The customer builds loading cells for lathes and machining centres, and sells them from a catalogue to small and mid-sized machine shops. They need a floor-standing six-axis robot arm with a two-finger gripper and its air supply already fitted. It takes blanks from a belt, turns to the machine, loads it and brings the part back, two shifts a day. They want 1,200 a year in the middle of the price range.

What they ask for:

- Reach of 1.45 m from the base's turning axis to the wrist centre, with 20 kg at the tool flange anywhere in it.
- The belt may stand almost anywhere round the robot, so the base must turn through 320°. The hand must make two full turns, end to end.
- 150°/s at the three main joints and 300°/s at the wrist, fully loaded.
- Parts return to the chuck within ±0.1 mm.
- The gripper takes parts 90 to 105 mm wide and up to 5 kg, and keeps hold if the air fails.
- It works in coolant spray: IP67.
- The forearm goes in past the machine's door, so it should be slim.
- Nothing may drop when the power fails, and a setter must be able to free any single joint at the robot.
- At most 320 kg with the gripper. The base with its sockets must stand on a plinth of 550 × 750 mm.

It must fit their control cabinet, which has six 400 V motor drives, 24 V and a serial link, and their 6 bar air. The tool face is ISO 9409-1-40-4-M6.

We are a machine builder with our own castings and machining. Two limits: we cannot grind hardened gear teeth, and our fitters build by hand at benches, without setting rigs.

**Design reasoning**

**Holding 20 kg at full stretch**

The shoulder is the hardest-worked joint, so I start there. I split the reach into 150 mm of forward offset, a 700 mm lower arm and a 600 mm upper arm. With the arm level, the flange is 700 + 600 + 65 = 1,365 mm from the shoulder, so the load asks 20 × 9.81 × 1.365 = 268 N m. The arm's own weight adds about 448 N m by my estimate, which makes some 716 N m.

A 2 kW servo gives 6.4 N m. Straight onto a 36.75:1 cycloidal reducer that is 6.4 × 36.75 × 0.8 = 188 N m, which fails. A 24:104 spur pair ahead of the reducer brings the ratio to 159 and the torque to about 810 N m. That is enough without a balancing spring, which would be one more thing to wear beside the arm. The spur pair also moves the motor off the axis, so the reducer's centre stays open for cables. Its play hardly matters: 0.1 mm at the wheel's 130 mm radius, divided by 36.75, is 0.03 mm at the flange.

Axis 1 uses the same motor, gears and reducer. At axis 2 the motor would sit 160 mm from the axis, where its 74 mm radius pad runs into the 92 mm radius cable trunk. A 30-tooth idler moves it to 235 mm, at the price of a second mesh and another 0.03 mm of play.

Axis 3 needs 20 × 9.81 × 0.665 = 130 N m for the load and perhaps 70 for the forearm. A 1 kW motor through 158:1 could give 400 N m, so the reducer's 265 N m is the limit.

For the elbow I consider a fork, which loads the lower arm evenly. But the upper arm has to fold past the lower one, over 310° in all, and a fork would stop it. So the lower arm stands to one side. The price is twist: the load hangs about 170 mm off its middle, 20 × 9.81 × 0.17 = 33 N m.

Base, frame and lower arm are ductile iron; in aluminium the same arm would bend about 2.4 times as far. The upper arm and the gear covers are A356. At 1,200 a year all of these are sand castings, mostly with 1.5° draft and 3 mm to machine off. The lower arm's two hubs are cut in one clamping, which keeps axes 2 and 3 parallel.

A fixed stop, with its lugs and two buffers some 150 mm wide at 180 mm from the axis, would take about 48° out of the circle and leave 312°, short of the 320° asked. Instead a steel dog swings on a pin between two rubber buffers, so the frame turns ±180° and stops 2° later.

**A wrist that fits past a door**

Motors in the wrist would be the simple answer. But a 400 W motor is 112 mm long and the reducer of axis 5 another 30, which makes 142 mm before any housing, and it would all sit in the coolant. I put the three wrist motors in the arm housing and send two of the drives through the forearm tube on concentric shafts. The tube is then about 90 mm thick at its waist, and the wrist 134 mm over its cheeks.

Each motor drives through a 37:63 pair of module 1.25. The pinion's 48.75 mm tip passes the motor's 50 mm pilot bore, so motor and pinion come out together; 38 teeth would not pass. Axis 4 ends in a 50:1 strain wave unit (51 N m), axis 5 in a 57:1 cycloidal unit (50 N m) and axis 6 in a 50:1 strain wave unit (21 N m). The motors can supply more than these ratings. A 20 kg load at the flange asks 20 × 9.81 × 0.065 = 13 N m of axis 5. Its centre may lie up to about 250 mm from that axis, and about 105 mm to the side of axis 6. Crossed rollers in each unit carry the links, and a 70 × 90 mm ball bearing steadies the tube.

We cannot grind hardened teeth, so the spur gears are cut from 42CrMo4 already tempered to 36 HRC. They are skived last and nitrided outside, which leaves them true. The mitre gears are bought in lapped pairs. Each cross shaft is built at the bench in its own cartridge, and a shim under the flange sets the mesh, so no rig is needed.

**Wires, air and coolant**

One harness climbs through axes 1, 2 and 3 inside plastic liners. The narrowest places are about 47 mm for a 23 mm bundle and 30 mm for an 18 mm one. At axis 3 the wires twist 155° each way over some 290 mm, about 535° a metre, so they must be torsion types.

The gripper's air cannot follow them. The innermost wrist shaft is solid, and room for three air lines and a cable would widen the shafts and gears around it. They run outside in a 21.5 mm conduit, held on both sides of each of the first five joints, with a loop for each. A bought rotary feed-through at the gripper's neck takes the hand's ±400°, so nothing winds up. The weak spot is bending: at the ends of the ranges I estimate radii down to 36 mm, where 44 is usual at rest and more in motion. A cell that works there will wear its hose sooner, so the loops must be lengthened or their clamps moved before release.

Every motor has a spring brake. At the shoulder it holds 8 × 159 = 1,270 N m against 716. Six buttons behind a guard on the rear plate each free one joint. They take their 24 V from the cabinet, so with the cabinet dead they could not free someone who is pinned. For that a fused 24 V battery of 2 Ah comes with the robot, in a box that is kept beside it. The cabinet is switched off, its plug is pulled from the power socket, and the box's plug goes in instead and feeds the buttons alone. The largest brake takes 0.6 A, so the battery lasts 2 / 0.6 = 3.3 hours. The manual has its charge checked twice a year. A freed shoulder or elbow sinks under its load, which at full stretch is 716 / 1.365 = 525 N at the flange, and could press harder on someone beneath it. So the manual also has the arm propped or slung before a button is pressed. Shaft seals, O-rings, foam gaskets and sealed joints keep the coolant out. Motors, reducers, bearings, seals, sockets and the gripper's actuator are bought.

**Putting it together, and getting back in**

Each large reducer goes into its cover with its wheel. Pan, cover and motors close the frame, which is then bolted to the base from below. The lower arm follows. The forearm and wrist are finished on a bench, slid into the arm housing and hung on the elbow. The harness goes in next, then plates and covers, oil and grease through their plugs, and last the gripper and hose.

Two long screws hold the forearm from inside the elbow gearcase, which keeps the near side smooth. The price is service: to take the forearm off, that gearcase has to be drained and opened, and for that the whole upper arm has to come off the lower one.

**Against the brief**

- Reach: met, 150 + 700 + 600 = 1,450 mm.
- 20 kg: met at the flange, with 716 of 810 N m used at the worst place.
- Turning: met, 360° at the base and 800° at the hand.
- Speed: met, at axis 2 only for single lifts, with a short overload. The gearing allows 175°/s at the main joints and 360°/s or more at the wrist. But lifting 20 kg at full stretch, axis 2 has 2,000 × 0.8 = 1,600 W for 716 N m, about 128°/s on its continuous rating. For 150°/s (2.62 rad/s) motor 2 must give 716 × 2.62 / 0.8 = 2,345 W. That is 716 / (159 × 0.8) = 5.6 N m at 25 × 159 = 3,975 rpm, within its 6.4 N m and 5,000 rpm, and it passes 2 kW only within 31° of level, for 62 / 150 = 0.4 s. The motor's heat in a cell that repeats such lifts all day is still to be worked out, and may call for a larger motor 2.
- ±0.1 mm: to be tested. The joints are measured at the motors, not at their outputs. Axis 5's lost motion of 1.5 arcmin alone is 0.00044 × 278 = 0.12 mm at the pads, so the play of all six joints has to be added up first, and tighter reducers chosen if it is too much.
- Gripper: width met, as the pads open from 80 to 120 mm. It is rated for 6 kg parts; the grip without air, from a 100 N spring and check valves, is missed, and is to be tested with a stronger spring. Air and spring give 335 N for 6 kg, so once the trapped air leaks off, the spring holds only 6 × 100 / 335 = 1.8 kg. It must give 335 × 5 / 6 = 280 N, and the cylinder's 335 - 100 = 235 N could not open the jaws against that. A bore of 32 mm instead of 25 would give 235 × (32 / 25)² = 385 N. Still to be worked out are the grip of wet pads on a 5 kg part in motion, how far the spring's force rises as the jaws open, which actuator has room for both, and the plate, screws and fingers to suit it.
- IP67, and two-shift life: to be tested.
- Slim forearm: met for the arm itself, but the hose arches well clear of the wrist, some 200 mm above its centre, and has to be allowed for at the door. The buyer hasn't said yet what room his doors leave; if it is too little, the hose must be rerouted.
- Power failure and freeing a joint: holding is met for the arm by the brakes; freeing is met by the buttons on the cabinet's 24 V, but with that dead it needs the battery box, which is still to be added.
- Mass: specified at 290 kg, from my sum of the pieces. That is under 320, and the first robot will be weighed.
- Plinth: met, 484 × about 642 mm with sockets. The hose's loop for axis 1 hangs some 250 mm out beside it and needs that room.
- Tool face, cabinet and air: the face is met, with four M6 on a 40 mm circle and a 25 mm pilot. The motors take 400 V, the brakes 24 V and the gripper 6 bar. The buyer must still confirm that his drives give 4.5 A, and three times that at peak, that his link is RS-422, and that the cell has the gripper's valves, which the robot lacks; if it has none, they must be added.
- Price: not costed.

The model that follows doesn't have the battery box or the changes to the gripper and the hose yet, and that holds up its release.

design.py (build123d, millimetres) builds the pieces and their assembly, and ends with product, the parts list, where each made piece names the folder of its shop programs. Its other words: bodies: what moves as one, the first standing still; joins: how the copies of a body hold; joints: a tree, each at 0 in the pose drawn; couples: gears, screws, belts and cables; followers: pushed along until they touch; order: each copy with the way it comes from, and how far; show: about six seconds of the product at work; stands: false if it is held, hung or bolted down; mounted: what a wall, door or bench holds; yearly: how many are made in a year; spec: the ratings, loads, sizes and flows of such a product; drives: what moves each axis; tools: tool points with their payload; harnesses: wires and cables with their ends, holds and runs, cut to length; tolerances: datums, sizes and fits that matter, by piece. Part 1 of 5:

FILE: design.py
"""Six-axis floor robot of 1.45 m reach, with a two-finger gripper and its hose."""
import functools
import math
from collections import namedtuple

from build123d import *


# ---------------------------------------------------------------- axes and pose
SHOULDER_X, SHOULDER_Z = 150, 486.5
LOWER_ARM, UPPER_ARM, FLANGE_X = 700, 600, 65
POSE = {1: -90, 2: 55, 3: 4, 4: 0, 5: -59, 6: 0}
RANGE = {1: (-180, 180), 2: (-95, 155), 3: (-245, 65), 4: (-200, 200), 5: (-120, 120), 6: (-400, 400)}
SPEED = {1: 175, 2: 175, 3: 175, 4: 360, 5: 360, 6: 500}
NECK_Z, SHOULDER_Y, ELBOW_Y = 160, -139, -112  # output faces of reducers 1, 2 and 3
OVERRUN = 2  # degrees from the end of a range to its stop

# ---------------------------------------------------------------- shop sizes
DRAFT, STOCK, LEAD_IN = 1.5, 3, 0.5
PRESS, BEARING_FIT, SLIP = 0.035, 0.01, 0.04  # on the diameter; bearing seats in aluminium are M7
SMALL_SEAT, SMALL_BORE = 8.006, 7.985  # an 8 k5 shaft carries both bearings and gears of 8 P7
DOWEL_SLIP = 8.03  # an 8 m6 dowel is pressed into one piece, and the other slips over it
SLOT_PLAY = 0.5  # a dowel's slot reaches so much further each way
STEEL_FIT, SNUG = 0.004, 0.02  # bearing seats in steel are K6; a snug fit slides together by hand
PITCH = {3: 0.5, 4: 0.7, 5: 0.8, 6: 1, 8: 1.25, 10: 1.5, 12: 1.75}
CLEAR = {3: 3.4, 4: 4.5, 5: 5.5, 6: 6.6, 8: 9, 10: 11, 16: 18}
HEAD = {3: 5.5, 4: 7, 5: 8.5, 6: 10, 8: 13, 10: 16}  # ISO 4762
HEX_KEY = {3: 2.5, 4: 3, 5: 4, 6: 5, 8: 6, 10: 8}
BUTTON = {3: (5.7, 1.65, 2), 4: (7.6, 2.2, 2.5), 5: (9.5, 2.75, 3), 6: (10.5, 3.3, 4)}  # ISO 7380: head, height, key
KEY_SEAT = {2: (1.2, 1), 3: (1.8, 1.4), 5: (3, 2.3), 6: (3.5, 2.8), 8: (4, 3.3)}  # DIN 6885: depth in shaft and hub
CIRCLIP = {8: (7.6, 0.9, 1.5), 16: (15.2, 1.1, 2.2)}  # DIN 471: diameter and width of the groove, and height of the ring
BORE_CIRCLIP = (16.8, 1.1, 2)  # the same for a bore of 16, DIN 472
DRILL_POINT, MARK_POINT, TAP_RUN_OUT = 140, 118, 2.5  # degrees; pitches drilled below a thread
THIN, SHEET, SHIM, SPACER = 1.52, 3.04, 0.3, 1
GASKET, FOAM, GASKET_GAP = 1.5, 2, 1.25

# ---------------------------------------------------------------- bought drives
Servo = namedtuple("Servo", "side length flange pilot circle screw shaft shoulder reach key")
BIG_MOTOR = Servo(100, 196, 12, 95, 115, 8, 24, 10, 60, 8)
ELBOW_MOTOR = Servo(80, 150, 10, 70, 90, 6, 19, 8, 35, 6)
WRIST_MOTOR = Servo(60, 112, 7, 50, 70, 5, 14, 8, 30, 5)
MOTOR_PILOT = 6
MOTOR_AMPS, BRAKE_AMPS = {1: 4.5, 2: 4.5, 3: 2.4, 4: 1.2, 5: 1.2, 6: 1.2}, {1: 0.6, 2: 0.6, 3: 0.4, 4: 0.3, 5: 0.3, 6: 0.3}
Cycloid = namedtuple("Cycloid", "bore pilot carrier case length flange seat flange_t case_circle case_screw out_circle out_screw hub hub_top hub_circle hub_screw sleeve seal seal_at dowel")
BIG_RV = Cycloid(60, 72, 176, 216, 73, 250, 34, 20, 233, 10, 98, 10, 100, 84, 86, 6, 142, 75, 126, 62)
ELBOW_RV = Cycloid(42, 52, 112, 140, 58, 176, 34, 10, 160, 6, 84, 8, 76, 64, 64, 5, 96, 55, 82, -48)
RV_SCREWS, HUB_SCREWS, RV_PILOT, SEAL_WIDTH, SLEEVE_WALL = 12, 6, 4, 8, 3
BIG_RATIO, ELBOW_RATIO, WAVE_RATIO = 36.75, 36.57, 50
BIG_PAD, ELBOW_PAD = 149, 94  # from a reducer's output face to its motor's flange
BEARINGS = {"688": (8, 16, 5, 10.6), "608": (8, 22, 7, 12.5), "6803": (17, 26, 5, 19.9), "6804": (20, 32, 7, 23.8), "6805": (25, 37, 7, 28.8),
            "6814": (70, 90, 10, 76.4), "6004": (20, 42, 12, 27)}  # bore, outside, width, inner ring

# ---------------------------------------------------------------- spur gears
# Every mesh lies ahead of its axis's reducer, which divides its backlash.
# The bar is hardened and tempered to 36 HRC before it is cut, and no quench follows: the flanks are finished last, by a carbide skiving hob on the ground bore, to ISO 1328 grade 6.
# Plasma nitriding at 520 C then gives them a skin of 600 HV, 0.2 deep, and leaves them true. No machine here grinds case-hardened teeth
Gear = namedtuple("Gear", "module teeth width bore key hub hub_length dish web", defaults=(0, 0, 0, 0, 0))
MAIN_PINION = Gear(2.5, 24, 24, BIG_MOTOR.shaft, 8, 42, 33)
MAIN_WHEEL = Gear(2.5, 104, 20, BIG_RV.pilot, dish=230, web=10)
SHOULDER_IDLER = Gear(2.5, 30, 24, 42 - 0.02)
ELBOW_PINION = Gear(1.5, 24, 18, ELBOW_MOTOR.shaft, 6, 31, 6)
ELBOW_WHEEL = Gear(1.5, 104, 14, ELBOW_RV.pilot, dish=136, web=7)
WRIST_PINIONS = {n: Gear(1.25, 37, 8, WRIST_MOTOR.shaft, 5, 25, hub) for n, hub in ((4, 30), (5, 19), (6, 5.5))}  # they pass through their motors' pilot bores
WRIST_WHEELS = {n: Gear(1.25, 63, 8, bore, key) for n, bore, key in ((4, 38, 6), (5, 16, 2), (6, SMALL_BORE, 2))}
PULLER_HOLES = [(0, 20), (0, -20)]  # in wheels 5 and 6
CHEEK_PINION, CHEEK_IDLER, CHEEK_WHEEL = Gear(1, 36, 7, SMALL_BORE, 2), Gear(1, 52, 7, 22 - BEARING_FIT), Gear(1, 30, 7, SMALL_BORE, 2)
BACKLASH, MITRE_BACKLASH, PRESSURE_ANGLE = 0.02, 0.04, 20  # each tooth is thinner by this share of its module
Mitre = namedtuple("Mitre", "module teeth face bore key front back hub")  # front and back are measured from the apex
BIG_MITRE, SMALL_MITRE = Mitre(1.25, 26, 5, SMALL_BORE, 2, 13, 24, 20), Mitre(1, 20, 4, SMALL_BORE, 2, 8, 18, 14)
HOLLOW_MITRE = BIG_MITRE._replace(bore=19.985, key=0, back=36, hub=28)  # 20 N6, with a set screw


def centres(*gears):
    """From the first to the last axis of a straight gear train."""
    return sum(a.module * (a.teeth + b.teeth) / 2 for a, b in zip(gears, gears[1:]))


def meshed(driver, turn, follower, toward=0):
    """The turn at which follower, lying in the direction toward, meshes with driver."""
    return toward + 180 + (180 - (turn - toward) * driver.teeth) / follower.teeth


# ---------------------------------------------------------------- places and outlines
# A face is named by the way it looks ("-Y") and its level; a point on it by the other two coordinates, in the order x, y, z.
def spot(up, level, u=0, v=0):
    return Vector(*{"X": (level, u, v), "Y": (u, level, v), "Z": (u, v, level)}[up[-1]])


def sign(up):
    return -1 if up[0] == "-" else 1


def plane(up, level, u=0, v=0):
    return Plane(spot(up, level, u, v), x_dir=(0, 1, 0) if up[-1] == "X" else (1, 0, 0), z_dir=spot(up, sign(up)))


def on(up, level, u=0, v=0, turn=0):
    return plane(up, level, u, v).location * Rot(0, 0, turn)


def polar(radius, angle, centre=(0, 0)):
    return centre[0] + radius * math.cos(math.radians(angle)), centre[1] + radius * math.sin(math.radians(angle))


def bolt_circle(d, count, first=0, centre=(0, 0)):
    return [polar(d / 2, first + 360 * k / count, centre) for k in range(count)]


def both(*points):
    """Each point and its mirror image across the first coordinate's axis."""
    return [(u, side * v, *rest) for u, v, *rest in points for side in ((1, -1) if v else (1,))]


def shifted(points, du, dv=0):
    return [(u + du, v + dv, *rest) for u, v, *rest in points]


def swung(circles, angle, centre=(0, 0)):
    """Circles turned about their origin, which then lies at centre."""
    return [(*polar(v, angle + 90, polar(u, angle, centre)), r) for u, v, r in circles]


def oblong(u0, u1, v0, v1, r):
    return [(u, v, r) for u in (u0 + r, u1 - r) for v in (v0 + r, v1 - r)]


def inset(circles, by):
    return [(u, v, r - by) for u, v, r in circles]


def on_rim(circle, by, *angles):
    return [polar(circle[2] - by, angle, circle) for angle in angles]


def arcs(circles):
    """A band stretched round circles (u, v, r): each circle that it touches, with the angles between which it does."""
    here, angle, found = max(circles, key=lambda c: polar(1, 0.7)[0] * c[0] + polar(1, 0.7)[1] * c[1] + c[2]), 0.7, []
    while True:
        turns = [((math.degrees(math.atan2(c[1] - here[1], c[0] - here[0]) - math.acos((here[2] - c[2]) / far)) - angle - 1e-7) % 360 + 1e-7, c)
                 for c in circles if (far := math.dist(c[:2], here[:2])) > abs(here[2] - c[2])]
        if not turns:
            return [(here, 0, 360)]
        turn, after = min(turns)
        if angle + turn > 360.7:
            return [(here, angle - 360, found[0][2])] + found[1:]
        found.append((here, angle, angle + turn))
        here, angle = after, angle + turn


def outline(circles):
    """The sketch inside that band."""
    bends = arcs(circles)
    with BuildSketch() as sketch:
        if len(bends) == 1:
            with Locations(Location(bends[0][0][:2], 37)):
                Circle(bends[0][0][2])
        else:
            with BuildLine():
                for (c, a, b), (after, _, _) in zip(bends, bends[1:] + bends[:1]):
                    ThreePointArc(*on_rim(c, 0, a, (a + b) / 2, b))
                    Line(*on_rim(c, 0, b), *on_rim(after, 0, b))
            make_face()
    return sketch.face()


def spaced(circles, count, first):
    """Points evenly spaced along an outline; first is a share of their pitch."""
    rim = outline(circles).outer_wire()
    return [tuple(rim @ ((first + k) / count))[:2] for k in range(count)]


def section(circles, up, level):
    face = plane(up, level)
    return face * outline([(*tuple(face.to_local_coords(spot(up, level, u, v)))[:2], r) for u, v, r in circles])


def slab(circles, axis, start, end, edge=0, draft=DRAFT):
    """A body with that outline at start, which narrows by its draft toward end, where its edge is rounded."""
    face = plane(("+" if end > start else "-") + axis, start)
    with BuildPart() as body:
        extrude(outline([(*tuple(face.to_local_coords(spot(axis, start, u, v)))[:2], r) for u, v, r in circles]), abs(end - start), dir=(0, 0, 1), taper=draft)
        if edge:
            fillet(body.faces().sort_by(Axis.Z)[-1].edges(), edge)
    return body.solid().moved(face.location)


def gable(axis, start, end, reach=400):
    """The room between two levels along X or Z, with draft to both sides of a parting at y = 0."""
    fall = reach * math.tan(math.radians(DRAFT))
    corners = [(start, 0), (start + fall, reach), (end - fall, reach), (end, 0), (end - fall, -reach), (start + fall, -reach)]
    points = [(level, y, -reach) if axis == "X" else (-reach, y, level) for level, y in corners]
    return Solid.extrude(Face(Wire.make_polygon(points)), spot("Z" if axis == "X" else "X", 2 * reach))


def blend(part, radius):
    """Fillets the seam that the last feature made."""
    fillet(part.edges(Select.NEW), radius)


def revolved(points, place=Location()):
    """A round body from its half section (r, z)."""
    with BuildPart() as body:
        with BuildSketch(Plane.XZ):
            Polygon(*points, align=None)
        revolve(axis=Axis.Z)
    return body.solid().moved(place)


def stepped(start, *steps, lead=0):
    """The line (r, z) along steps (diameter, to z), with a lead-in at both ends: negative in a bore."""
    line, z = [], start
    for d, to in steps:
        line += [(d / 2, z), (d / 2, to)]
        z = to
    if lead:
        (r0, z0), (r1, z1) = line[0], line[-1]
        line = [(r0 - lead, z0), (r0, z0 + abs(lead)), *line[1:-1], (r1, z1 - abs(lead)), (r1 - lead, z1)]
    return line


def turned(outside, inside=None):
    return revolved(outside + (inside or [(0, outside[0][1]), (0, outside[-1][1])])[::-1])


def ring(d, bore, start, end):
    return turned(stepped(start, (d, end)), stepped(start, (bore, end)))


# ---------------------------------------------------------------- machined features
# kind: face (a flat over the outline "at"), pocket (that outline sunk by depth), bore (plain), seat (H7, with a lead-in), drill, mark (a dimple), ream, tap.
# level is the finished face at the mouth; rise is how much metal may stand above it; cored is the size of the hole that is there before.
Cut = namedtuple("Cut", "kind up level at d depth rise cored pitch", defaults=(0, 0, 0, 0, 0))


def cutter(cut):
    """What one hole takes away, with its mouth at the origin."""
    r, top = cut.d / 2, cut.rise
    if cut.kind == "tap":
        pitch = cut.pitch or PITCH[cut.d]
        core, deep = round(cut.d - pitch + 0.01, 1) / 2, cut.depth + TAP_RUN_OUT * pitch
        side = [(r, top), (r, -cut.depth), (core, -cut.depth), (core, -deep), (0, -deep - core / math.tan(math.radians(DRILL_POINT / 2)))]
    elif cut.kind in ("drill", "mark"):
        side = [(r, top), (r, -cut.depth), (0, -cut.depth - r / math.tan(math.radians((MARK_POINT if cut.kind == "mark" else DRILL_POINT) / 2)))]
    elif cut.kind == "ream":
        core, deep = r - 0.1, cut.depth + 1
        side = [(r + LEAD_IN, 0), (r, -LEAD_IN), (r, -cut.depth), (core, -cut.depth), (core, -deep), (0, -deep - core / math.tan(math.radians(DRILL_POINT / 2)))]
    elif cut.kind == "seat":
        side = [(r + LEAD_IN, 0), (r, -LEAD_IN), (r, -cut.depth), (0, -cut.depth)]
    else:
        side = [(r, top), (r, -cut.depth), (0, -cut.depth)]
    return revolved([(0, side[0][1])] + side)


def mouths(cut, lift=0):
    return [on(cut.up, cut.level + sign(cut.up) * lift, *point) for point in cut.at]


def machine(cuts):
    """Takes the features out of the part that is being built."""
    holes = []
    for cut in cuts.values():
        if cut.kind in ("face", "pocket", "slot"):
            way = sign(cut.up)
            add(slab(inset(cut.at, -2 * (cut.kind == "face")), cut.up[1], cut.level - way * cut.depth, cut.level + way * (cut.rise + 0.5), draft=0), mode=Mode.SUBTRACT)
        else:
            tool = cutter(cut)
            holes += [tool.moved(place * Rot(0, 0, 23)) for place in mouths(cut)]
    if holes:
        add(holes, mode=Mode.SUBTRACT)


def flat(up, level, circles, rise=STOCK, rim=0):
    """A milled face; with rim, only a band so wide along the outline is metal."""
    return Cut("face", up, level, circles, d=rim, rise=rise)


def dowel_slot(up, level, at, d, depth):
    """A slot that points at the joint's pilot: the pilot centres, and the dowel only clocks."""
    return Cut("slot", up, level, [(*polar(side * SLOT_PLAY, math.degrees(math.atan2(at[1], at[0])), at), d / 2) for side in (-1, 1)], depth=depth)


def motor_screws(motor, centre=(0, 0)):
    return bolt_circle(motor.circle, 4, 45, centre)


def case_screws(rv, centre=(0, 0)):
    return bolt_circle(rv.case_circle, RV_SCREWS, 15, centre)


def carrier_screws(rv, centre=(0, 0)):
    return bolt_circle(rv.out_circle, RV_SCREWS, 15, centre)


def oil_ports(up, level, points, wall, rise=2, name="oil"):
    """Seats for DIN 908 M10 x 1 plugs."""
    return {f"{name} plug seats": Cut("bore", up, level, points, 17, 0, rise), f"{name} ports": Cut("tap", up, level, points, 10, wall + 2, pitch=1)}


def zero_mark(up, level, *points):
    """A dimple that lines up with one on the next link when their axis stands at 0."""
    return Cut("mark", up, level, list(points), 3, 1, 2)


# ================================================================ base (x forward; the sockets are at the rear)
BASE_REAR, BASE_HALF, BASE_HIGH, BASE_WALL, FOOT = -315, 242, 120, 12, 34
BASE_PLAN = both((BASE_REAR - 5 + 18, BASE_HALF - 18, 18), (95, BASE_HALF - 110, 110), (130, 0, 160))
BOX_HALF, WING_SLOPE = 152, ((-312, 28), (-214, BASE_HIGH + 2))
SIDE_BOLT, FRONT_BOLT, REAR_BOLT = (-85, 202), (250, 0), (-280, 197)
BOLT_POCKETS = [[(SIDE_BOLT[0], s * SIDE_BOLT[1], 44), (SIDE_BOLT[0], s * 280, 52)] for s in (1, -1)] + [[(*FRONT_BOLT, 44), (330, 0, 52)]]
CABLE_ROOM = both((-273, 114, 22), (-20, 0, 136))
BOTTOM_PLATE, BOTTOM_Z = inset(CABLE_ROOM, -13), 6
BOTTOM_SCREWS = both((-302, 42), *on_rim(CABLE_ROOM[0], -7, 135), (-200, 143), (-110, 143), *on_rim(CABLE_ROOM[2], -7, 90, 54, 18))
NECK_R, NECK_ROOM, NECK_FLANGE = 94, 68, 25
WINDOW_HALF, WINDOW_Z = 122, (28, 96)
PANEL_SCREWS = [(y, z) for y in (-133, 0, 133) for z in (20, 104)]
BASE_POCKETS = [[(-202, 165), (-202, 218), (-156, 218), (-138, 165)], [(-242, 178), (-242, 214), (-200, 214), (-200, 178)], [(-32, 165), (-14, 218), (80, 218), (46, 150)],
                [(80, 131), (117, 215), (144, 202), (165, 181), (238, 82), (128, 72)]]  # corners of the pockets between the ribs
FRONT_POCKET = both((147, 36), (182, 40))
BASE_CLIP, BASE_EARTH, BASE_CLIP_Z = (-100, 24), (-95, 75), 66
HOSE_CLIPS = [(-190, -186, 11), (135, -116, 27), (236, -100, -35)]  # screw and turn; they keep the hose flat under the turning frame
# The stop of axis 1 is a dog that swings between two buffers, so that the frame makes one whole turn and no more
# A crash at full speed crushes a buffer to half its wedge, while the frame turns on by DOG_STROKE.
DOG_WAY, DOG_PIVOT, DOG_SWING, DOG_STROKE, DOG_PIN, DOG_PIN_DEPTH = 20, 127, 36, 8.7, 25, 30
DOG_EYE, DOG_TIP, DOG_LENGTH, DOG_Z, DOG_T, DOG_LUG_Z = 17, 11, 80, BASE_HIGH + 2, 40, 148
DOG_AT, DOG_TAPER = polar(DOG_PIVOT, DOG_WAY), math.degrees(math.asin((DOG_EYE - DOG_TIP) / DOG_LENGTH))
DOG_PLAN = [(0, 0, DOG_EYE), (DOG_LENGTH, 0, DOG_TIP)]
BUFFER_WEDGE, BUFFER_SCREW, BUFFER_HIGH = 36, (103, 0), DOG_LUG_Z - DOG_Z
BUFFER_PLAN = both(*swung([(u, -3, 3) for u in (37, 92)], BUFFER_WEDGE / 2), (*BUFFER_SCREW, 9))  # from the apex of its wedge
BUFFER_WAY, DOG_LUG_WAY = (DOG_SWING - DOG_TAPER + share * BUFFER_WEDGE for share in (0.5, 1))
BUFFERS = [(DOG_WAY + side * BUFFER_WAY, polar(DOG_EYE / math.cos(math.radians(BUFFER_WEDGE / 2)), DOG_WAY + side * (BUFFER_WAY + 90), DOG_AT)) for side in (1, -1)]  # turn and apex
DOG_LUGS = [swung([(u, side * (DOG_EYE + 12), 12 + STOCK) for u in (42, 92)], DOG_WAY + side * DOG_LUG_WAY, DOG_AT) for side in (1, -1)]
DOG_PAD = [(*DOG_AT, DOG_EYE - 1), *(circle for place in BUFFERS for circle in swung(inset(BUFFER_PLAN, 1), *place))]
DOG_ROOM = swung(both((0, 0, DOG_EYE), *swung([(110, DOG_EYE - 9, 9)], DOG_LUG_WAY), (*polar(108, BUFFER_WAY), 9)), DOG_WAY, DOG_AT)
BASE_CUTS = {
    "floor face": flat("-Z", 0, inset(BASE_PLAN, -1)),
    "plate recess": Cut("pocket", "-Z", 0, inset(BOTTOM_PLATE, -1), 16, BOTTOM_Z),
    "plate screws": Cut("tap", "-Z", BOTTOM_Z, BOTTOM_SCREWS, 5, 11),
    "carrier screw seats": Cut("bore", "-Z", NECK_Z - NECK_FLANGE, carrier_screws(BIG_RV), 18, 0, STOCK),
    "clip seat": Cut("bore", "-Z", BASE_CLIP_Z, [BASE_CLIP], 28, 0, STOCK),
    "clip screw": Cut("tap", "-Z", BASE_CLIP_Z, [BASE_CLIP], 8, 14),
    "earth seat": Cut("bore", "-Z", BASE_CLIP_Z, [BASE_EARTH], 28, 0, STOCK),
    "earth screw": Cut("tap", "-Z", BASE_CLIP_Z, [BASE_EARTH], 5, 11),
    "locating sleeves": Cut("ream", "-Z", 0, both((SIDE_BOLT[0], 168)), 16, 14),
    "neck face": flat("+Z", NECK_Z, [(0, 0, NECK_R + 2)]),
    "carrier pilot": Cut("seat", "+Z", NECK_Z, [(0, 0)], BIG_RV.pilot, NECK_FLANGE + 4, cored=62),
    "carrier screws": Cut("drill", "+Z", NECK_Z, carrier_screws(BIG_RV), CLEAR[10], NECK_FLANGE + 1),
    "carrier dowel slot": dowel_slot("+Z", NECK_Z, (BIG_RV.dowel, 0), 8, 10),
    "dog room": Cut("pocket", "+Z", DOG_Z, DOG_ROOM, rise=BUFFER_HIGH),
    "dog pin": Cut("seat", "+Z", DOG_Z, [DOG_AT], DOG_PIN - 0.04, DOG_PIN_DEPTH),
    "buffer screws": Cut("tap", "+Z", DOG_Z, [polar(BUFFER_SCREW[0], *place) for place in BUFFERS], 5, 9),
    "hose clip screws": Cut("tap", "+Z", BASE_HIGH, [clip[:2] for clip in HOSE_CLIPS], 8, BASE_WALL + 3),
    "zero mark": zero_mark("+Z", BASE_HIGH, (156, 0)),
    "bolt seats": Cut("bore", "+Z", FOOT, both(SIDE_BOLT, FRONT_BOLT, REAR_BOLT), 38, 0, 50),
    "floor bolts": Cut("drill", "+Z", FOOT, both(SIDE_BOLT, FRONT_BOLT, REAR_BOLT), CLEAR[16], FOOT + 1),
    "rear face": flat("-X", BASE_REAR, oblong(-BASE_HALF, BASE_HALF, -6, BASE_HIGH + 4, 4), 6),
    "window": Cut("pocket", "-X", BASE_REAR, oblong(-WINDOW_HALF, WINDOW_HALF, *WINDOW_Z, 10), 0, 26),
    "panel screws": Cut("tap", "-X", BASE_REAR, PANEL_SCREWS, 5, 11),
}


@functools.cache
def base_skin():
    (toe_x, toe_z), (top_x, top_z) = WING_SLOPE
    with BuildPart() as part:
        add(slab(BASE_PLAN, "Z", -STOCK, BASE_HIGH, 9))
        for side in (1, -1):
            with BuildPart(mode=Mode.SUBTRACT) as wing:
                with BuildSketch(Plane.XZ.offset(-side * BOX_HALF).rotated((side * 2, 0, 0))):
                    Polygon((toe_x, toe_z), (top_x + 10, top_z + 10), (-360, top_z + 10), (-360, toe_z), align=None)
                extrude(amount=-side * 120)
                fillet(wing.edges(), 6)
        for pocket in BOLT_POCKETS:
            add(slab(pocket, "Z", BASE_HIGH + 1, FOOT + 2, 7, draft=8), mode=Mode.SUBTRACT)
        add(slab([(0, 0, NECK_R + 1)], "Z", BASE_HIGH - 5, NECK_Z + STOCK))
        blend(part, 8)
        add([slab(lug, "Z", BASE_HIGH - 5, DOG_LUG_Z, 2) for lug in DOG_LUGS])
        blend(part, 2)
        add(slab(DOG_PAD, "Z", BASE_HIGH - 1, DOG_Z + 2))
    return part.solid()


@functools.cache
def base_rooms():
    """The cable room and the pockets between the ribs."""
    with BuildPart() as room:
        add(slab(CABLE_ROOM, "Z", -STOCK - 2, BASE_HIGH - BASE_WALL, 6))
        add(slab([(0, 0, NECK_ROOM + 1)], "Z", 90, NECK_Z - NECK_FLANGE - 2, 5))
        add(slab([(0, 0, 32)], "Z", 120, NECK_Z + 10))
        add([slab([(*boss, 13)], "Z", BASE_HIGH, BASE_CLIP_Z - 2) for boss in (BASE_CLIP, BASE_EARTH)], mode=Mode.SUBTRACT)
        blend(room, 4)
        for pocket in [FRONT_POCKET] + [[(x, side * y) for x, y in half] for half in BASE_POCKETS for side in (1, -1)]:
            add(slab([(x, y, 12) for x, y in pocket], "Z", -STOCK - 2, BASE_HIGH - BASE_WALL if pocket[0][0] > WING_SLOPE[1][0] else 50, 6))
        add(slab([(*DOG_AT, DOG_PIN)], "Z", BASE_HIGH, DOG_Z - DOG_PIN_DEPTH - 8, 4), mode=Mode.SUBTRACT)
    return list(room.solids())


def make_base():
    with BuildPart() as part:
        add(base_skin())
        add(base_rooms(), mode=Mode.SUBTRACT)
        machine(BASE_CUTS)
    return part.part


# ================================================================ turning frame, gear pan and shoulder cover
SHOULDER = (SHOULDER_X, SHOULDER_Z)
MOTOR_1 = (-centres(MAIN_PINION, MAIN_WHEEL), 0)
TRAIN_2 = -67  # the way from axis 2 to its motor
IDLER_2 = polar(centres(MAIN_WHEEL, SHOULDER_IDLER), TRAIN_2, SHOULDER)
MOTOR_2 = polar(centres(MAIN_WHEEL, SHOULDER_IDLER, MAIN_PINION), TRAIN_2, SHOULDER)
PAN_Z, SEAM_Z, LEDGE_Z, DECK_Z = NECK_Z + 8, 240, 262, 303
PAN_SEAT = NECK_Z + BIG_RV.seat
PAN_PLAN = both((42, 0, 108), (38, 52, 110), (-22, 52, 110), (*MOTOR_1, 108))
PAN_ROOM = [(0, 0, 137), (*MOTOR_1, 84)]
PAN_SCREWS = both(*on_rim(PAN_PLAN[1], 13, 25, 70), *on_rim(PAN_PLAN[3], 13, 108), *on_rim(PAN_PLAN[5], 13, 115, 158), (-125, 117))
PAN_DOWELS = both((100, 122))
PAN_LUG_FLANK = swung([(u, -DOG_EYE - 3, 3) for u in (52, 84)], DOG_SWING + BUFFER_WEDGE / 2 + DOG_TAPER, (DOG_PIVOT, 0))  # it lies flat on the dog when the buffer is crushed
PAN_LUG = swung(both(*swung(PAN_LUG_FLANK, -OVERRUN - DOG_STROKE), (203, 22, 5)), DOG_WAY + 180)
PAN_CUTS = {
    "joint face": flat("+Z", SEAM_Z, inset(PAN_PLAN, -1), rim=45),
    "flange seat": Cut("bore", "+Z", PAN_SEAT, [(0, 0)], BIG_RV.flange + 4, 0, STOCK + 1, 204),
    "case seat": Cut("seat", "+Z", PAN_SEAT, [(0, 0)], BIG_RV.case, PAN_SEAT - PAN_Z + 0.5, cored=204),
    "case screws": Cut("tap", "+Z", PAN_SEAT, case_screws(BIG_RV), 10, 18),
    "pan screws": Cut("drill", "+Z", SEAM_Z, PAN_SCREWS, CLEAR[8], SEAM_Z - PAN_Z - 2),
    "dowels": Cut("ream", "+Z", SEAM_Z, PAN_DOWELS, 8, 10),
    "screw seats": Cut("bore", "-Z", PAN_Z + 4, PAN_SCREWS, 15, 0, 5),
    **oil_ports("-Z", PAN_Z + 1, [(MOTOR_1[0] - 30, 0)], 12),
    "zero mark": zero_mark("+X", 148, (0, PAN_Z + 9)),
}


def gear_pan_skin():
    return slab(PAN_PLAN, "Z", SEAM_Z + STOCK, PAN_Z, 5) + slab(PAN_LUG, "Z", PAN_Z + 5, DOG_LUG_Z + 3, 1)


def gear_pan_room():
    with BuildPart() as room:
        add(slab(PAN_ROOM, "Z", SEAM_Z + STOCK + 2, PAN_SEAT + STOCK, 6))
        add(slab([(-160, 0, 24), (-200, 0, 24)], "Z", PAN_SEAT + 4, PAN_Z + 12, 6))  # sump
        add(slab([(0, 0, BIG_RV.case / 2 - 4)], "Z", PAN_SEAT + 4, PAN_Z - 1))
    return room.solid()


def make_gear_pan():
    with BuildPart() as part:
        add(gear_pan_skin())
        add(gear_pan_room(), mode=Mode.SUBTRACT)
        machine(PAN_CUTS)
    return part.part


TOWER = [(*SHOULDER, 164), (170, 497, 160), (222, 340, 104)]
TOWER_RIM, TOWER_BACK, TOWER_FLOOR, COVER_JOINT, COVER_FACE = 26, 6, -8, -82, SHOULDER_Y + 8
POD_R, IDLER_SEAT = 84, -27
DRAIN_2, DRAIN_2_Z = [(MOTOR_2[0], -35)], 189  # under the sump of axis 2
TRUNK = [(0, 362, 54), (*SHOULDER, 92), (8, 490, 60)]  # cable trunk on the far side
TRUNK_RIM, TRUNK_WALL, TURRET_Y = 46, 14, -50
TRUNK_SCREWS = spaced(inset(TRUNK, 7), 12, 0.75)
TRUNK_CLIPS, TRUNK_CLIP_Y = [(34, 410)], 14
GLANDS = [("-X", -50, (27, 490)), ("+X", 238, (29, SHOULDER_Z))]  # for the cables of motors 1 and 2
COVER_SCREWS = (on_rim(TOWER[2], 16, -20, -50, -84, -130) + [(311, 400), (100, 334)] + on_rim(TOWER[1], 16, 0, 38, 76) + on_rim(TOWER[0], 15, 118, 162, 205))
COVER_DOWELS = [(313, 450), *on_rim(TOWER[0], 14, 185)]
FRAME_CUTS = {
    "cover face": flat("-Y", COVER_JOINT, TOWER, rim=32),
    "cover screws": Cut("tap", "-Y", COVER_JOINT, COVER_SCREWS, 8, 14),
    "cover dowels": Cut("ream", "-Y", COVER_JOINT, COVER_DOWELS, 8, 10),
    "seal 2 face": Cut("bore", "-Y", SHOULDER_Y + BIG_RV.seal_at, [SHOULDER], 102, 0, STOCK, 50),
    "seal 2": Cut("seat", "-Y", SHOULDER_Y + BIG_RV.seal_at, [SHOULDER], BIG_RV.seal, SEAL_WIDTH, cored=50),
    "idler face": Cut("bore", "-Y", IDLER_SEAT, [IDLER_2], 46, 0, STOCK),
    "idler pin": Cut("ream", "-Y", IDLER_SEAT, [IDLER_2], 20, 22),
    "trunk rim": flat("+Y", TRUNK_RIM, inset(TRUNK, -1), rim=16),
    "motor 2 pad": flat("+Y", SHOULDER_Y + BIG_PAD, [(*MOTOR_2, 74)]),
    "motor 2 pilot": Cut("seat", "+Y", SHOULDER_Y + BIG_PAD, [MOTOR_2], BIG_MOTOR.pilot, MOTOR_PILOT + 4, cored=60),
    "pinion 2 room": Cut("bore", "+Y", SHOULDER_Y + BIG_PAD, [MOTOR_2], 72, 69, cored=56),
    "motor 2 screws": Cut("tap", "+Y", SHOULDER_Y + BIG_PAD, motor_screws(BIG_MOTOR, MOTOR_2), 8, 15),
    "sleeve 2": Cut("bore", "+Y", TOWER_BACK, [SHOULDER], BIG_RV.bore + 4, 13, 1, 50),
    "trunk screws": Cut("tap", "+Y", TRUNK_RIM, TRUNK_SCREWS, 5, 11),
    "clip seats": Cut("bore", "+Y", TRUNK_CLIP_Y, TRUNK_CLIPS, 26, 0, STOCK),
    "clip screws": Cut("tap", "+Y", TRUNK_CLIP_Y, TRUNK_CLIPS, 8, 14),
    "pan face": Cut("pocket", "-Z", SEAM_Z, inset(PAN_PLAN, -2), 45, 0, 8),
    "pan screws": Cut("tap", "-Z", SEAM_Z, PAN_SCREWS, 8, 15),
    "pan dowels": Cut("ream", "-Z", SEAM_Z, PAN_DOWELS, DOWEL_SLIP, 11),
    "cable way": Cut("bore", "-Z", NECK_Z + BIG_RV.seal_at, [(0, 0)], 50, 62, STOCK),
    "sleeve 1": Cut("bore", "-Z", NECK_Z + BIG_RV.seal_at, [(0, 0)], BIG_RV.bore + 4, 20, STOCK, 50),
    "seal 1 face": Cut("bore", "-Z", NECK_Z + BIG_RV.seal_at, [(0, 0)], 102, 0, STOCK, BIG_RV.bore + 4),
    "seal 1": Cut("seat", "-Z", NECK_Z + BIG_RV.seal_at, [(0, 0)], BIG_RV.seal, SEAL_WIDTH, cored=64),
    "motor 1 pad": flat("+Z", NECK_Z + BIG_PAD, [(*MOTOR_1, 78)], 5),
    "motor 1 pilot": Cut("seat", "+Z", NECK_Z + BIG_PAD, [MOTOR_1], BIG_MOTOR.pilot, 22),
    "motor 1 screws": Cut("tap", "+Z", NECK_Z + BIG_PAD, motor_screws(BIG_MOTOR, MOTOR_1), 8, 11),
    **{f"gland {k + 1} seat": Cut("pocket", "+Y", 11, oblong(*sorted((level, level + sign(up) * 24)), z - 40, z + 40, 9), rise=38) for k, (up, level, (_, z)) in enumerate(GLANDS)},
    **{f"gland {k + 1}": Cut("tap", up, level, [at], 20, 17, pitch=1.5) for k, (up, level, at) in enumerate(GLANDS)},
    **oil_ports("+Z", DECK_Z - 4, [(-85, 75)], 12, 4),
    **oil_ports("-Z", DRAIN_2_Z, DRAIN_2, 10, 3, "drain"),
    "drain way": Cut("drill", "-Z", DRAIN_2_Z, DRAIN_2, 9, 48),
}


@functools.cache
def hood_room():
    """The room over the gears of axis 1."""
    with BuildPart() as room:
        add(slab(inset(PAN_ROOM, -1), "Z", SEAM_Z - 12, DECK_Z - 14, 22))
        add(slab([(0, 0, 48)], "Z", DECK_Z, NECK_Z + BIG_RV.seal_at - STOCK), mode=Mode.SUBTRACT)
        blend(room, 2.5)
    return room.solid()


@functools.cache
def frame_skin():
    with BuildPart() as hood:
        add(slab(PAN_PLAN, "Z", LEDGE_Z, SEAM_Z - 20, draft=0))
        add(slab(PAN_PLAN, "Z", LEDGE_Z, DECK_Z + 5, draft=30))
        add(gable("Z", SEAM_Z - 7, DECK_Z), mode=Mode.INTERSECT)
        add(slab([(*MOTOR_1, 80)], "Z", DECK_Z - 12, DECK_Z + 20, draft=15) & gable("Z", 0, NECK_Z + BIG_PAD + 5))
        add(slab(inset(TOWER, -5), "Y", -170, COVER_JOINT + 1), mode=Mode.SUBTRACT)
    with BuildPart() as part:
        for lobe in (TOWER, [(*MOTOR_2, POD_R)]):
            add(slab(lobe, "Y", 0, TOWER_BACK, 5))
        add(slab(TOWER, "Y", 0, COVER_JOINT - STOCK))
        add(slab([(*MOTOR_2, POD_R)], "Y", 0, COVER_JOINT + 6, 24))
        add(slab([(*MOTOR_2, 72)], "Y", 0, SHOULDER_Y + BIG_PAD + STOCK))
        add(slab(inset(TRUNK, -1), "Y", 0, TRUNK_RIM + STOCK))
        add(slab(inset(TRUNK, -1), "Y", 0, -8, 6))
        for level in (TURRET_Y, TRUNK_RIM - 6):
            add(slab([(0, 360, 50), (0, 320, 52)], "Y", 0, level, 10))
        add(hood.part)
        add(slab([(133, 285, 9), (146, 266, 9)], "Y", 0, COVER_JOINT + 4) + slab([(133, 285, 9), (146, 266, 9)], "Y", 0, 3))
        with BuildPart(mode=Mode.SUBTRACT) as gearcase:
            add(slab(inset(TOWER, TOWER_RIM), "Y", COVER_JOINT - STOCK - 1, TOWER_FLOOR, 6))
            add(slab([(*SHOULDER, 48)], "Y", 0, SHOULDER_Y + BIG_RV.seal_at - STOCK), mode=Mode.SUBTRACT)
            blend(gearcase, 3)
            add(slab([(*IDLER_2, 21)], "Y", 0, IDLER_SEAT - STOCK), mode=Mode.SUBTRACT)
            add(slab([(*MOTOR_2, 70)], "Y", 0, TOWER_FLOOR - 9, 3), mode=Mode.SUBTRACT)
        for level in (20, -30):
            add(slab([(*SHOULDER, 26 + abs(level) * math.tan(math.radians(DRAFT)))], "Y", level, 0), mode=Mode.SUBTRACT)
    return part.solid()


def frame_wells():
    """The cable trunk with its well over axis 1, and the room of pinion 2."""
    with BuildPart() as room:
        add(slab(inset(TRUNK, TRUNK_WALL), "Y", TRUNK_RIM + 5, TOWER_BACK, 4))
        add(slab(inset(TRUNK[:1], TRUNK_WALL + 2), "Y", TRUNK_RIM, TURRET_Y + 12, 5))
        for clip in TRUNK_CLIPS:
            add(slab([(*clip, 11)], "Y", 0, TRUNK_CLIP_Y + 2), mode=Mode.SUBTRACT)
    return [room.solid(), slab([(*MOTOR_2, 32)], "Y", 20, -62)]


def make_frame():
    with BuildPart() as part:
        add(frame_skin())
        add([hood_room(), *frame_wells()], mode=Mode.SUBTRACT)
        machine(FRAME_CUTS)
    return part.part


COVER_SEAT = SHOULDER_Y + BIG_RV.seat
# The stops of axes 2 and 3: a damper round a lug of the lower arm meets a lug on the gear cover.
Stop = namedtuple("Stop", "inner outer seat high spread")  # the lugs' radii; y of the damper's seat, its height, and the angle by which each leg fans out
SHOULDER_STOP, ELBOW_STOP = Stop(111, 159, -151, 18, 16), Stop(73, 108, -129.5, 28.5, 0)
LUG_HALF, DAMPER_HALF, DAMPER_BRIDGE, DAMPER_FOOT = 9, 24, 18, 5


def stop_corners(stop, limit, side, back=0, centre=(0, 0)):
    """Two corners of a cover's lug, so far behind the face that the damper meets; the arm points along limit at the end of its range."""
    r = 4
    v = DAMPER_HALF + r + back
    return swung([(math.sqrt(radius ** 2 - v ** 2), side * v, r) for radius in (stop.inner + r, stop.outer - r)], limit + side * (OVERRUN + stop.spread), centre)


SHOULDER_LUGS = [[corner for back in (0, 16) for corner in stop_corners(SHOULDER_STOP, 90 - limit, side, back, SHOULDER)] for limit, side in zip(RANGE[2], (1, -1))]
COVER_CLIP, COVER_CLIP_FALL = polar(86, -118, TOWER[2]), 28  # it parts the hose's loops for axes 1 and 2, just beyond the lower arm's reach
SHOULDER_COVER_CUTS = {
    "joint face": flat("+Y", COVER_JOINT, TOWER, rim=30),
    "flange seat": Cut("bore", "+Y", COVER_SEAT, [SHOULDER], BIG_RV.flange + 4, 0, STOCK + 1, 204),
    "case seat": Cut("seat", "+Y", COVER_SEAT, [SHOULDER], BIG_RV.case, COVER_SEAT - COVER_FACE + 0.5, cored=204),
    "case screws": Cut("tap", "+Y", COVER_SEAT, case_screws(BIG_RV, SHOULDER), 10, 18),
    "dowels": Cut("ream", "+Y", COVER_JOINT, COVER_DOWELS, DOWEL_SLIP, 11),
    "cover screws": Cut("drill", "+Y", COVER_JOINT, COVER_SCREWS, CLEAR[8], 40),
    "screw seats": Cut("bore", "-Y", COVER_JOINT - 38, COVER_SCREWS, 19, 0, 12),
    "hose clip screw": Cut("tap", "-Y", COVER_FACE, [COVER_CLIP], 8, 14),
    **oil_ports("-Y", COVER_FACE + 3, [(285, 545), (290, 499)], 27, 4),  # filling and level
    "zero mark": zero_mark("-Y", COVER_FACE, polar(113, 180, SHOULDER)),
}


def shoulder_cover_skin():
    return slab(inset(TOWER, 2), "Y", COVER_JOINT + STOCK, COVER_FACE, 7) + [slab(lug, "Y", COVER_FACE + 6, SHOULDER_STOP.seat + 1, 1) for lug in SHOULDER_LUGS]


def shoulder_cover_room():
    with BuildPart() as room:
        add(slab(inset(TOWER, TOWER_RIM), "Y", COVER_JOINT + STOCK + 2, COVER_SEAT + STOCK, 5))
        add(slab([(180, 325, 20), (222, 308, 38), (268, 355, 24)], "Y", COVER_SEAT + 4, COVER_FACE + 12, 5))
        add(slab([(*SHOULDER, BIG_RV.case / 2 - 4)], "Y", COVER_SEAT + 4, COVER_FACE - 1))
    return room.solid()


def make_shoulder_cover():
    with BuildPart() as part:
        add(shoulder_cover_skin())
        add(shoulder_cover_room(), mode=Mode.SUBTRACT)
        machine(SHOULDER_COVER_CUTS)
    return part.part


# ================================================================ lower arm (x from the shoulder to the elbow)
ARM_PARTING, ARM_WALL = -166, 9
ARM_ROWS = [(0, -208, -149, 76), (LOWER_ARM, -194, -128, 51)]  # x, outer y, inner y, half depth
SHOULDER_HUB, ELBOW_HUB, HUB_ROOM = 88, 70, 60
HUB_LAND, LAND_HIGH = (70, 55), 1.5  # the raised faces on which the reducers bear
CAP_Y, CAP_D, CAP_SEAT = (-220, -205), 134, 124
HUB_FLANGE = (20, 18)
ARM_CLIPS, ARM_CLIP_Y = [(250, -22), (425, -22)], -180  # their threads run through, and are plugged outside
ARM_EARTH, ARM_EARTH_Y = (440, 21), -152
HAND_HOLES = [(250, -139), (425, -133)]  # x and face level
HAND_HOLE, LID, LID_SCREWS = oblong(-32, 32, -32, 32, 14), oblong(-46, 46, -40, 40, 12), both((-39, 26), (39, 26))
ARM_PADS = [(218, 73), (416, 64)]  # x and height of the hose bracket pads
PAD_SCREWS = 20


def hub_cuts(name, x, rv, face, cap, flange, land):
    return {
        f"{name} face": flat("+Y", face, [(x, 0, land)]),
        f"{name} pilot": Cut("seat", "+Y", face, [(x, 0)], rv.pilot, flange + 3, cored=rv.pilot - 12),
        f"{name} screws": Cut("drill", "+Y", face, carrier_screws(rv, (x, 0)), CLEAR[rv.out_screw], flange + 3),
        f"{name} dowel slot": dowel_slot("+Y", face, (x + rv.dowel, 0), 8, 10),
        f"{name} cap face": flat("-Y", cap, [(x, 0, 76)]),
        f"{name} cap seat": Cut("seat", "-Y", cap, [(x, 0)], CAP_SEAT, 9, cored=2 * HUB_ROOM - 4),
        f"{name} screw seats": Cut("bore", "-Y", face - flange, [(x, 0)], rv.out_circle + HEAD[rv.out_screw] + 2, 0, STOCK, rv.pilot - 10),
    }


def damper_plan(stop):
    """From its axis along the arm."""
    legs = swung([(u, DAMPER_HALF - 3, 3) for u in (stop.inner + 3, stop.outer - 3)], stop.spread)
    return both(*legs[:2 if stop.spread else 1], (stop.outer + DAMPER_BRIDGE - 3, DAMPER_HALF - 3, 3))


def damper_recess(stop):
    """A ring across the arm's inner face, in which its damper lies and the cover's lugs pass."""
    inner, outer, high = stop.inner - 6, stop.outer + DAMPER_BRIDGE + 4, 12
    with BuildPart() as recess:
        add(revolved([(inner - high / 2, high), (inner, 0), (outer, 0), (outer + high / 2, high)]))
        fillet(recess.edges().group_by(Axis.Z)[0], 4)
    return recess.solid().moved(on("+Y", stop.seat, turn=180))


def damper_screws(stop):
    return both((stop.outer + DAMPER_BRIDGE / 2, 14))


def hand_hole_cuts(name, k):
    (x, level), (pad, high) = HAND_HOLES[k], ARM_PADS[k]
    return {
        f"{name} lid face": flat("+Y", level, shifted(inset(LID, -3), x)),
        f"{name} lid screws": Cut("tap", "+Y", level, shifted(LID_SCREWS, x), 4, 6.5),
        f"{name} clip seat": Cut("bore", "+Y", ARM_CLIP_Y, [ARM_CLIPS[k]], 18, 0, STOCK),
        f"{name} clip screw": Cut("tap", "+Y", ARM_CLIP_Y, [ARM_CLIPS[k]], 8, 26),
        f"{name} pad": Cut("pocket", "+Y", ARM_PARTING - 17, oblong(pad - 31, pad + 31, high, high + 22, 9), rise=34),
        f"{name} pad screws": Cut("tap", "+Z", high, [(pad + s * PAD_SCREWS / 2, ARM_PARTING) for s in (-1, 1)], 6, 17),
    }


LOWER_ARM_CUTS = {**hub_cuts("shoulder", 0, BIG_RV, SHOULDER_Y, CAP_Y[0], HUB_FLANGE[0], HUB_LAND[0]), **hand_hole_cuts("lower", 0),
                  **hub_cuts("elbow", LOWER_ARM, ELBOW_RV, ELBOW_Y, CAP_Y[1], HUB_FLANGE[1], HUB_LAND[1]), **hand_hole_cuts("upper", 1),
                  "upper earth seat": Cut("bore", "+Y", ARM_EARTH_Y, [ARM_EARTH], 16, 0, STOCK), "upper earth screw": Cut("tap", "+Y", ARM_EARTH_Y, [ARM_EARTH], 5, 11),
                  "shoulder damper screws": Cut("tap", "+Y", SHOULDER_STOP.seat, damper_screws(SHOULDER_STOP), 5, 13),
                  "elbow damper screws": Cut("tap", "+Y", ELBOW_STOP.seat, [(LOWER_ARM - u, v) for u, v in damper_screws(ELBOW_STOP)], 5, 14),
                  "shoulder zero mark": zero_mark("+Z", SHOULDER_HUB - 1, (0, SHOULDER_Y - 7)), "elbow zero mark": zero_mark("+X", LOWER_ARM + ELBOW_HUB - 1, (ELBOW_Y - 7, 0))}


def arm_face(x):
    return ARM_ROWS[0][1] + (ARM_ROWS[1][1] - ARM_ROWS[0][1]) * x / LOWER_ARM


def arm_beam(wall=0):
    """A faceted beam: a flat outer face, a broad bevel along each edge, and flanks with draft."""
    r = 13
    with BuildPart() as beam:
        loft([section(inset(both((outer + r, half - 12 - r, r), (ARM_PARTING - 8, half - 0.3 - r, r), (ARM_PARTING, half - r, r), (inner - r, half - 1 - r, r)), wall), "+X", x)
              for x, outer, inner, half in ARM_ROWS], ruled=True)
    return beam.solid()


@functools.cache
def lower_arm_skin():
    with BuildPart() as part:
        add(arm_beam())
        for x, hub, face, cap, land in zip((0, LOWER_ARM), (SHOULDER_HUB, ELBOW_HUB), (SHOULDER_Y, ELBOW_Y), CAP_Y, HUB_LAND):
            add(revolved([(0, cap - STOCK), (CAP_D / 2 + 1, cap - STOCK), (hub, ARM_PARTING), (hub - 1.5, face - LAND_HIGH), (0, face - LAND_HIGH)], on("+Y", 0, x, 0, 0 if x else 180)))
            add(slab([(x, 0, land)], "Y", face - 2 * LAND_HIGH, face + STOCK))
        for (x, level), (pad, high) in zip(HAND_HOLES, ARM_PADS):
            add(slab(shifted(inset(LID, -2), x), "Y", ARM_PARTING + 10, level + STOCK))
            for side in (-16, 16):
                add(slab(oblong(pad - 20, pad + 20, high - 20, high + STOCK, 5), "Y", ARM_PARTING, ARM_PARTING + side, 3))
        add(damper_recess(SHOULDER_STOP), mode=Mode.SUBTRACT)
        add(slab(swung(inset(damper_plan(ELBOW_STOP), -1), 180, (LOWER_ARM, 0)), "Y", ELBOW_STOP.seat - 5, ELBOW_STOP.seat))
        for stop, *place in ((SHOULDER_STOP, 0), (ELBOW_STOP, 180, (LOWER_ARM, 0))):
            add(slab(swung(oblong(stop.inner, stop.outer, -LUG_HALF, LUG_HALF, 3), *place), "Y", stop.seat - 4, stop.seat + stop.high, 1))
    return part.solid()


@functools.cache
def lower_arm_room():
    """The cable way, which opens through both hubs and both hand holes."""
    with BuildPart() as room:
        add(arm_beam(ARM_WALL))
        for x, r, face, flange in ((0, 196, SHOULDER_Y, HUB_FLANGE[0]), (LOWER_ARM, 82, ELBOW_Y, HUB_FLANGE[1])):
            add(slab([(x, 0, r)], "Y", face, face - flange - 2, 5), mode=Mode.SUBTRACT)
        for x, rv, face, cap, flange in ((0, BIG_RV, SHOULDER_Y, CAP_Y[0], HUB_FLANGE[0]), (LOWER_ARM, ELBOW_RV, ELBOW_Y, CAP_Y[1], HUB_FLANGE[1])):
            add(slab([(x, 0, HUB_ROOM)], "Y", cap - STOCK, face - flange - 2, draft=0.5))
            add(slab([(x, 0, rv.pilot / 2 - 4)], "Y", face - flange - 6, face + STOCK))
        for (x, level), clip in zip(HAND_HOLES, ARM_CLIPS):
            add(slab(shifted(HAND_HOLE, x), "Y", ARM_PARTING, level + STOCK))
            add(slab([(*clip, 9)], "Y", -205, ARM_CLIP_Y + 2), mode=Mode.SUBTRACT)
        add(slab([(*ARM_EARTH, 8)], "Y", -205, ARM_EARTH_Y + 2), mode=Mode.SUBTRACT)
    return room.solid()


def make_lower_arm():
    with BuildPart() as part:
        add(lower_arm_skin())
        add(lower_arm_room(), mode=Mode.SUBTRACT)
        machine(LOWER_ARM_CUTS)
    return part.part

def damper(stop):
    """A U that straddles the arm's lug."""
    with BuildPart() as part:
        add(slab(damper_plan(stop), "Z", 0, stop.high, draft=0.5))
        add(slab(inset(oblong(0, stop.outer, -LUG_HALF, LUG_HALF, 3), -0.3), "Z", stop.high, 0, draft=0.5), mode=Mode.SUBTRACT)
        add(slab([(0, 0, stop.inner - 0.5)], "Z", stop.high, 0, draft=0.5), mode=Mode.SUBTRACT)
        with Locations(Plane.XY.offset(stop.high)), Locations(damper_screws(stop)):
            CounterBoreHole(CLEAR[5] / 2, 5.5, stop.high - DAMPER_FOOT)
    return part.part


def make_stop_buffer():
    """A wedge between the stop dog and a lug of the base."""
    with BuildPart() as part:
        add(slab(BUFFER_PLAN, "Z", 0, BUFFER_HIGH, draft=0.5))
        with Locations((*BUFFER_SCREW, BUFFER_HIGH)):
            CounterBoreHole(CLEAR[5] / 2, 5.5, BUFFER_HIGH - DAMPER_FOOT)
    return part.part


def make_shoulder_damper():
    return damper(SHOULDER_STOP)


def make_elbow_damper():
    return damper(ELBOW_STOP)


# ================================================================ arm housing (origin on axis 3, x along axis 4)
TRAIN_3 = 167  # the way from axis 3 to its motor
MOTOR_3 = polar(centres(ELBOW_PINION, ELBOW_WHEEL), TRAIN_3)
DRUM, DRUM_ROOM = [(0, 0, 112), (-88, 20, 73)], [(0, 0, 91), (*MOTOR_3, 50.5)]
ELBOW_JOINT, ELBOW_COVER_FACE, DRUM_FLOOR, HOUSING_FLOOR = ELBOW_Y + ELBOW_RV.seat, -98, -29, -21
HOUSING_SECTION = both((-34, 71, 30), (0, 62, 40), (37, 33, 68))  # at the joint with the nose
CREST_X, CREST_RISE, BELLY_X, BELLY_DROP = -90, 18, 40, 3  # behind that joint the back and the belly swell
HOUSING_SIDE = [(-96, 18, 66), (-124, 170, 20), (230, -150, 30), (300, 170, 20)]  # the rear end, seen from the side
HOUSING_WALL, HOUSING_EDGE, PLATE_X, PLATE_T = 7, 15, 132, 12
NOSE_X = PLATE_X + PLATE_T
MOTOR_PLATE, PLATE_PLAY = both((0, 0, 58.5), (-9, 80, 15), (34, 82, 13), (85, 22, 13.5)), 0.5  # it lies sunk in the housing's mouth
COLLAR, COLLAR_Y, COLLAR_WALL = [(-93, 21, 70), (10, 0, 72)], 110, 13
COLLAR_SCREWS = on_rim(COLLAR[0], 6.5, 80, 140, 200, 260) + on_rim(COLLAR[1], 6.5, -100, -40, 20, 80)
# Their threads are blind. The front two end in pads under the wall, of which one is set aside so that the plugs of motor 4 pass it
COLLAR_THREAD, COLLAR_PADS, COLLAR_PAD_Y = 8.3, COLLAR_SCREWS[5:6] + shifted(COLLAR_SCREWS[6:7], 0, 3), 95.5
# Two long screws reach the nose from inside the gearcase of axis 3, and two short ones go into the housing on the far side
NOSE_TIES, NOSE_SCREWS, NOSE_DOWELS, TIE_SEAT = both((-51, 60)), both((78, 68)), both((66, 47)), 69
TIE_PAD, TIE_POCKET = 11, (40, 76)  # half the width of the cast pad on which a long screw's head bears all round; the levels between which it is milled
ELBOW_COVER_SCREWS = on_rim(DRUM[0], 12, -135, -90, -30, 30, 66, 102) + on_rim(DRUM[1], 10, 105, 145, 180, 220)
ELBOW_DOWELS = on_rim(DRUM[0], 12, -68) + on_rim(DRUM[1], 10, 125)
BRACKET_AT, BRACKET_Y, BRACKET_HOLES = (-12, -49), -11, both((7, 13))  # the cable bracket's toe, its seat, and its holes from there
BRACKET_SCREWS = [(BRACKET_AT[0] + across, BRACKET_AT[1] + along) for along, across in BRACKET_HOLES]
MAST_AT, MAST_Z = (102, 30), 111
TOP_SCREW, TOP_SCREW_Z = [(-128, 30)], 117.5  # it closes a thread for the user's equipment
TOP_THREAD = 19  # blind, in a boss under the wall
